**Kick-off: rotary indium-tin sputtering target**

Our coating customers lay clear, conducting indium-tin-oxide films on glass, plastic film and wafers. They need a rotary sputtering target: a consumable cylinder that turns round a fixed magnet bar in a vacuum coater, with cooling water inside. Plan for 200 a year.

**What it fits.** The two spindle seating faces are 570 mm apart. Measured inward from each:
- A friction clamp takes the first 20 mm, plain, 133 h8.
- The spindle's pilot needs a 125 H8 bore from 8 to 27 mm.
- The spindle's O-ring, 3.53 mm cord, sits 5 mm in. It stands 126.98 mm across and needs 20 to 28% squeeze.
- A fixed shield of 153 mm bore covers 22 to 27 mm. The gap must be 1.5 to 3 mm.

A 124.9 mm gauge must pass right through, for the magnet bar, whose field must not be disturbed. Nothing may exceed 165 mm diameter.

**What it does**
- Sputtered metal: 90% indium, 10% tin, 99.99% pure, over at least the middle 460 mm. It must allow 5.5 mm of wear with 2 mm left.
- Duty: 2 kW at 400 V and 10 rpm in argon and oxygen plasma. The surface stays under 80 C with 10 l/min of water at 30 C.
- Pressure: water at 3.4 bar gauge inside, vacuum outside. Stress stays under a quarter of yield, and helium leakage under 1e-8 mbar l/s.
- The chamber is baked at 80 C.
- Runout of the sputtered surface: 0.5 mm at most.
- Mass: 25 kg at most, for a two-person lift.
- Spent targets come back to us and must be refillable.

**Who makes it.** We are a target maker with milling, turning, grinding, welding, low-temperature melting and casting, powder pressing and thermal spraying. Outside suppliers do plating, sheet work, forging and electron-beam welding, and stockists supply bar, plate and tube.

## Design

**What the coater asks of the cylinder**

The wall between water and vacuum sees 3.4 + 1 = 4.4 bar. Over the 125 mm bore that is an end thrust of 0.44 × 12,270 = 5.4 kN. Rotation at 10 rpm adds almost nothing. The harder demands are heat, a clear bore, and an alloy that begins to melt at 145 C and creeps well below that.

**Decisions**

1. **A steel wall carries the pressure; the alloy only wears.**
   - A cylinder of solid alloy would have the fewest pieces. But the clamp and pilot sizes leave its stubs only a 4 mm wall.
   - Hoop stress there would be 0.44 × 62.5 / 4 = 6.9 MPa. A quarter-of-yield rule asks for about 28 MPa of yield at running temperature, which is too much for a soft, creeping alloy. The clamps would also squeeze it out of round.
   - So a permanent tube takes water, clamps and torque, and an alloy sleeve sits on it.

2. **The tube is 304L, 133 mm outside and 125 mm inside.**
   - These are the spindle's own sizes carried through, so the magnet bar has one clear bore.
   - Austenitic steel leaves the magnets' field alone, resists water and welds readily.
   - Copper conducts better, but there is little to gain. Two kilowatts through 4 mm of steel at 15 W/m K drops 9,600 × 0.004 / 15 = 2.6 C.

3. **The alloy is cast on in one piece.**
   - Ready-made rings soldered to the tube would put joints in the sputtered face. They would also need a solder that stays solid at 80 C yet melts below 145 C, filling a long, narrow gap without voids.
   - Cast alloy bonds directly to 0.01 mm of nickel plated on the steel. There is no solder to soften in service, and a spent target can be melted off and poured again.

4. **The sleeve is 150 mm in diameter and 514 mm long.**
   - Wear of 5.5 mm plus 2 mm left sets a least diameter of 133 + 15 = 148 mm.
   - Filling the 165 mm envelope would take 28 kg of alloy alone.
   - At 150 mm the wall is 8.5 mm and the alloy weighs 1.94 l × 7.3 = 14.2 kg.

5. **A collar at each end shuts the mould and faces the shield.**
   - Each collar is 149 mm in diameter and 8 mm wide, including a 0.5 mm raised land on its outer face.
   - It centres the tube in the mould and stops the melt. In the coater it leaves (153 − 149) / 2 = 2 mm to the shield.
   - It lies 0.5 mm below the sleeve's surface, so the sleeve can be turned without cutting steel. The sleeve's 0.8 mm chamfer meets the collar's 0.3 mm edge at the same diameter, in a fine vee.

6. **Collar and stub are one turned sealing end, welded to the tube.**
   - Turning everything from one thick tube would cut away about 14 kg of steel between the collars.
   - Loose rings slipped over the tube would leave lapped joints that trap gas.
   - Two identical ends avoid both. Because the alloy arrives as melt, it never has to pass a collar as a solid sleeve.

7. **The seam is a square butt, 31 mm from the end face.**
   - A 3 mm neck beyond the collar puts equal walls on both sides of the weld.
   - A relief 6 mm wide and 0.5 mm deep keeps the bead out of the bore. The wall there is 3.5 mm, the thinnest under pressure.
   - Hoop stress is 0.44 × 63 / 3.5 = 7.9 MPa, against about 170 MPa yield.

8. **The mouth is shaped for the O-ring.**
   - A lead-in 2.5 mm long at 20 degrees opens to 127.02 mm, just over the ring's 126.98 mm.
   - The ring then sits in a 125.2 mm mouth, where squeeze is (126.98 − 125.2) / 2 / 3.53 = 25%.
   - The mouth is 7 mm deep and ends in a 45-degree step of 0.1 mm. Beyond it the 125 H8 pilot bore runs to 28 mm.
   - A flat ring from 127 to 132 mm, Ra 0.8, meets the spindle.

**Heat, from water to plasma**

Counting all 2 kW as heat, the water warms by 2.9 C. I estimate 25 C from water to wall, 3 C in the steel, 2 C in the alloy and 8 C more under the plasma track. With 30 C water the surface reaches about 71 C. The water film is the largest and least certain term.

**How each piece is made at 200 a year**

- **Backing tube:** sawn from seamless 134 × 5 mm tube, drawn to order, then faced and relieved at both ends. The stock leaves 0.5 mm a side to clean up after welding.
- **Sealing ends:** CNC turned from thick tube, with stock left on for finishing after welding. Every feature is round about one axis, and one pattern serves both ends.
- **Sleeve:** poured by gravity into a reusable upright stainless mould round the finished tube, then turned dry to Ra 1.6. The mould has a PTFE coat so that the melt takes up no iron. Heated feeders at the top, led past the upper collar, make up shrinkage.
- **Bought in:** seamless tube, thick tube for the ends, alloy and plating. Clamps, O-rings, shields and magnets belong to the coater.

**Order of assembly**

1. Tack both ends to the tube on an expanding mandrel. TIG weld each seam in the bore, then outside, so that the two passes melt into each other.
2. Bore, skim and finish the welded tube on one axis. This removes weld distortion and sets the 570 mm length.
3. Test with water pressure and helium now, because the sleeve will cover both seams.
4. Passivate, mask the bore, then activate the tube, necks and inner collar faces in a nickel strike and plate them with nickel. Wet the nickel with the sleeve's alloy.
5. Heat tube and mould to about 190 C, purge with argon and pour.
6. Blow air through the bore from below, so that the sleeve freezes upward towards the feeders.
7. Cut off the feeders and turn the sleeve between plugs in the steel bores.
8. Scan the bond by ultrasound, accepting 95% coverage or more. Repeat the pressure and helium tests, weigh, clean, cap and bag.

**Check against the brief**

| Target | Verdict |
|---|---|
| 570 mm between seating faces | Met |
| Stub 133 h8 × 20 mm | Met, less a 0.5 mm chamfer at the rim |
| Pilot bore 125 H8, 8 to 27 mm | Met: runs from 7.1 to 28 mm |
| O-ring squeeze 20 to 28% | Met: 25%, or 27% in the smallest mouth. Entry stays open: the lead-in must open wider, then be tested |
| Shield gap 1.5 to 3 mm | Met: 2 mm |
| 124.9 mm gauge passes | To be tested after the beads are dressed |
| Field undisturbed | To be tested; the steel is austenitic and the nickel 0.01 mm thick |
| Diameter up to 165 mm | Met: 150 mm |
| 90/10 alloy, 99.99% pure | Specified; each melt to be tested |
| Alloy over 460 mm | Met: 514 mm |
| 5.5 mm wear, 2 mm left | Met: over 6 mm at the thinnest wall the tolerances allow |
| 2 kW, 400 V, 10 rpm in plasma | All-metal current path; to be tested in a coater |
| Surface under 80 C | To be tested: estimate 71 C |
| Under a quarter of yield | Met for pressure in the steel wall: 7.9 MPa at the seams, about a twentieth. Not shown for the alloy, whose own stress has to be calculated |
| Leakage under 1e-8 mbar l/s | To be tested on every target |
| 80 C bake | Below melting; creep to be tested |
| Runout up to 0.5 mm | To be tested; the drawing allows 0.2 mm of position to the tube |
| Up to 25 kg | Met: 14.2 + 7.7 = 21.9 kg |
| Refillable | To be tested; no steel has to be cut off |

**Trade-offs and open points**

- The O-ring has only 0.02 mm a side to spare as it enters the lead-in, and none where the mouth is at its smallest: 125.1 + 1.82 = 126.92 mm. The sealing end's lead-in must be made longer or steeper before release.
- Between 20 and 80 C the sleeve wants to grow more than the steel between its collars, by an estimated 0.07%. The alloy must take this up by creep. Whether it and its bond can do so through repeated heating must be worked out before release.
- A void in the bond makes a hot spot that can melt the alloy above it, hence the scan. Loss of water does the same, so the coater needs a flow switch. Both stay open: the largest single void the scan may pass is still to be worked out, and the buyer to be asked whether the coater has the switch.
- A fingernail marks the alloy, so the target is handled in gloves and crated on its steel ends.
- The plain stubs suit friction clamps only, not spindles that need a groove or thread.

design.py (build123d, millimetres) builds the pieces and their assembly, and ends with product, the parts list, where each made piece names the folder of its shop programs. Its other words: joins: how the copies of a body hold; order: each copy with the way it comes from, and how far; show: about six seconds of the product at work; stands: false if it is held, hung or bolted down; mounted: what a wall, door or bench holds; spins: how it spins; part_of: the larger machine; yearly: how many are made in a year; spec: the ratings, loads, sizes and flows of such a product; tolerances: datums, sizes and fits that matter, by piece.

FILE: design.py
"""Rotary sputtering target: an indium-tin sleeve cast onto a water-cooled stainless tube."""
from math import radians, tan

from build123d import *


LENGTH = 570
EDGE = 0.3  # broken edges

# Standard 133/125 rotary target tube, non-magnetic: the bore is clear from end to end
TUBE_D, BORE_D = 133, 125

# Sealing end: the end block's clamp takes the stub, and its spindle's pilot the bore
STUB_L, RIM_CHAMFER = 20, 0.5
MOUTH_D, MOUTH_L = 125.2, 7
MOUTH_STEP = (MOUTH_D - BORE_D) / 2
LEAD_L, LEAD_ANGLE = 2.5, 20  # lead-in for a spindle's O-ring of up to 3.53 cord
LEAD_RISE = LEAD_L * tan(radians(LEAD_ANGLE))

# Band: a collar of the sealing end, which centres and shuts the sleeve's mould
# The coater's shield keeps plasma off it
BAND_D, BAND_W, BAND_CHAMFER = 149, 8, 0.8
LAND_D, LAND_H = 138, 0.5  # raised land on the outer face
BAND_AT = STUB_L + LAND_H
SLEEVE_AT = STUB_L + BAND_W

# Square butt seam: a relief keeps its bead out of the bore; drawn without the bead
NECK_L = 3  # sets the seam clear of the band, between equal walls
RELIEF_W, RELIEF_DEPTH = 3, 0.5  # each side of the seam
RELIEF_D = BORE_D + 2 * RELIEF_DEPTH
WELD_AT = SLEEVE_AT + NECK_L
TUBE_L = LENGTH - 2 * WELD_AT

# Sleeve: cast onto the tube from band to band, then turned on it
SLEEVE_D = 150
SLEEVE_L = LENGTH - 2 * SLEEVE_AT
SLEEVE_CHAMFER = (SLEEVE_D - BAND_D) / 2 + EDGE  # meets the band's edge in a fine vee

AXIS_Z = SLEEVE_D / 2


def circles(builder, d, *heights):
    """The round edges of diameter d at these heights."""
    return [edge for edge in builder.edges().filter_by(GeomType.CIRCLE)
            if abs(2 * edge.radius - d) < 0.001 and round(edge.arc_center.Z, 3) in heights]


def relief_sections(*heights):
    """The section of the relief in the bore, for a seam at each of these heights."""
    with BuildSketch(Plane.XZ) as sections:
        with Locations([(BORE_D / 2, z) for z in heights]):
            Polygon((0, -RELIEF_W), (RELIEF_DEPTH, RELIEF_DEPTH - RELIEF_W),
                    (RELIEF_DEPTH, RELIEF_W - RELIEF_DEPTH), (0, RELIEF_W), align=None)
    return sections.sketch


def make_sealing_end():
    """The sealing face lies on z = 0."""
    with BuildPart() as end:
        with BuildSketch(Plane.XZ):
            Polygon((BORE_D / 2, 0), (TUBE_D / 2, 0), (TUBE_D / 2, STUB_L), (LAND_D / 2, STUB_L),
                    (LAND_D / 2 + LAND_H, BAND_AT), (BAND_D / 2, BAND_AT), (BAND_D / 2, SLEEVE_AT),
                    (TUBE_D / 2, SLEEVE_AT), (TUBE_D / 2, WELD_AT), (BORE_D / 2, WELD_AT), align=None)
        revolve(axis=Axis.Z)
        with BuildSketch():
            Circle(MOUTH_D / 2)
        extrude(amount=MOUTH_L, mode=Mode.SUBTRACT)
        with BuildSketch(Plane.XY.offset(MOUTH_L)):
            Circle(MOUTH_D / 2)
        extrude(amount=MOUTH_STEP, taper=45, mode=Mode.SUBTRACT)
        revolve(relief_sections(WELD_AT), Axis.Z, mode=Mode.SUBTRACT)
        chamfer(circles(end, MOUTH_D, 0), LEAD_RISE, LEAD_L, reference=end.faces().sort_by(Axis.Z)[0])
        chamfer(circles(end, TUBE_D, 0), RIM_CHAMFER)
        chamfer(circles(end, BAND_D, BAND_AT), BAND_CHAMFER)
        chamfer(circles(end, BAND_D, SLEEVE_AT), EDGE)
    return end.part


def make_backing_tube():
    with BuildPart() as tube:
        with BuildSketch():
            Circle(TUBE_D / 2)
            Circle(BORE_D / 2, mode=Mode.SUBTRACT)
        extrude(amount=TUBE_L)
        revolve(relief_sections(0, TUBE_L), Axis.Z, mode=Mode.SUBTRACT)
    return tube.part


def make_sleeve():
    with BuildPart() as sleeve:
        with BuildSketch():
            Circle(SLEEVE_D / 2)
            Circle(TUBE_D / 2, mode=Mode.SUBTRACT)
        extrude(amount=SLEEVE_L)
        chamfer(circles(sleeve, SLEEVE_D, 0, SLEEVE_L), SLEEVE_CHAMFER)
    return sleeve.part


if __name__ == "__main__":
    near = Location((0, 0, AXIS_Z), (0, 90, 0))
    far = Location((LENGTH, 0, AXIS_Z), (0, -90, 0))
    end = make_sealing_end()
    assembly = Compound(children=[
        near * Pos(Z=WELD_AT) * make_backing_tube(),  # Backing tube-1
        near * end,  # Sealing end-1
        far * end,  # Sealing end-2
        near * Pos(Z=SLEEVE_AT) * make_sleeve(),  # Sleeve-1
    ])

WATER_WALL = ["Backing tube-1", "Sealing end-1", "Sealing end-2"]
SEALING_FACE = [(MOUTH_D + TUBE_D) / 4, 0, 0]
PILOT_BORE = [BORE_D / 2, 0, WELD_AT / 2]
STEEL = "stainless steel 304L"
ALLOY = "indium-tin In90Sn10, 99.99%"  # what is poured
ALLOY_STAND_IN = "bronze CuSn12"
WATER_BAR = 3.4
COLD_C, HOT_C = 20, 80

product = {
    "name": "Rotary indium-tin sputtering target",
    "yearly": 200,
    "part_of": "rotary magnetron of a vacuum coater",
    # The end blocks hold the plain stubs; on a table it rolls
    "stands": False,
    "mounted": ["Sealing end-1", "Sealing end-2"],
    "pieces": {
        "Backing tube": {"folder": "backing_tube", "material": STEEL, "finish": "stainless steel"},
        "Sealing end": {"folder": "sealing_end", "material": STEEL, "finish": "stainless steel"},
        "Sleeve": {"folder": "sleeve", "material": ALLOY_STAND_IN, "alloy": ALLOY, "finish": "silver"},
    },
    "joins": [
        # Tacked on an expanding mandrel, then TIG welded right through: the pass outside melts into
        # the pass in the bore. Pressure and helium tests follow the last cut, and again the casting
        ["Sealing end-1", "Backing tube-1", "weld"],
        ["Sealing end-2", "Backing tube-1", "weld"],
        # Cast on: the alloy wets the nickel on the tube, the necks and the bands' inner faces
        *[["Sleeve-1", name, "overmould"] for name in WATER_WALL],
    ],
    "order": [
        {"put": ["Backing tube-1"]},
        {"put": ["Sealing end-1"], "from": [-1, 0, 0], "travel": WELD_AT},
        {"put": ["Sealing end-2"], "from": [1, 0, 0], "travel": WELD_AT},
        {"put": ["Sleeve-1"], "from": [1, 0, 0], "travel": LENGTH},  # as melt, past the upper band
    ],
    # It has no bearings of its own: the coater's spindles turn it at 10 rpm
    "spins": {"axis": [1, 0, 0], "at": [LENGTH / 2, 0, AXIS_Z]},
    "show": [{"move": {"spin": 360}, "seconds": 6, "steady": True}],
    "tolerances": {
        "Sealing end": {
            "general": "ISO 2768-mK",
            "datums": [SEALING_FACE, PILOT_BORE],
            "features": [{"at": SEALING_FACE, "place": 0.05, "ra": 0.8},
                         {"at": PILOT_BORE, "size": "H8", "ra": 0.8},
                         {"at": [MOUTH_D / 2, 0, (LEAD_L + MOUTH_L) / 2], "size": [-0.1, 0], "ra": 0.8},
                         {"at": [TUBE_D / 2, 0, STUB_L / 2], "size": "h8", "ra": 0.8},
                         {"at": [BAND_D / 2, 0, STUB_L + BAND_W / 2], "size": "h9"}]},
        "Backing tube": {
            "general": "ISO 2768-mK",
            "features": [{"at": [BORE_D / 2, 0, TUBE_L / 2], "size": "H10"},
                         {"at": [TUBE_D / 2, 0, TUBE_L / 2], "size": "js11"}]},
        "Sleeve": {
            "datums": [[TUBE_D / 2, 0, SLEEVE_L / 2]],
            "features": [{"at": [SLEEVE_D / 2, 0, SLEEVE_L / 2], "size": "js11", "position": 0.2, "ra": 1.6}]},
    },
    "spec": {
        "size": [LENGTH, SLEEVE_D, SLEEVE_D],
        "grams": 21900,  # in indium-tin
        "mates": [["Sealing end-1", "end block spindle 133/125", [0, 0, AXIS_Z], [-1, 0, 0]],
                  ["Sealing end-2", "end block spindle 133/125", [LENGTH, 0, AXIS_Z], [1, 0, 0]]],
        "vacuum": ["Sleeve-1", *WATER_WALL],
        "mbar": 1.3e-5,  # base pressure
        "bake_c": HOT_C,
        "meets": ["Ar plasma", "O2 plasma"],
        "wetted": WATER_WALL,
        "bar": WATER_BAR,
        "flows": [{"of": "water", "bar": WATER_BAR, "bore": BORE_D,
                   "in": [MOUTH_L, 0, AXIS_Z], "out": [LENGTH - MOUTH_L, 0, AXIS_Z]}],
        "loads": [{"in": name, "bar": WATER_BAR + 1} for name in WATER_WALL],  # vacuum outside
        "range_c": [COLD_C, HOT_C],
        "celsius": [COLD_C, HOT_C],
        "rpm": 10,
        "watts": 2000,
    },
}
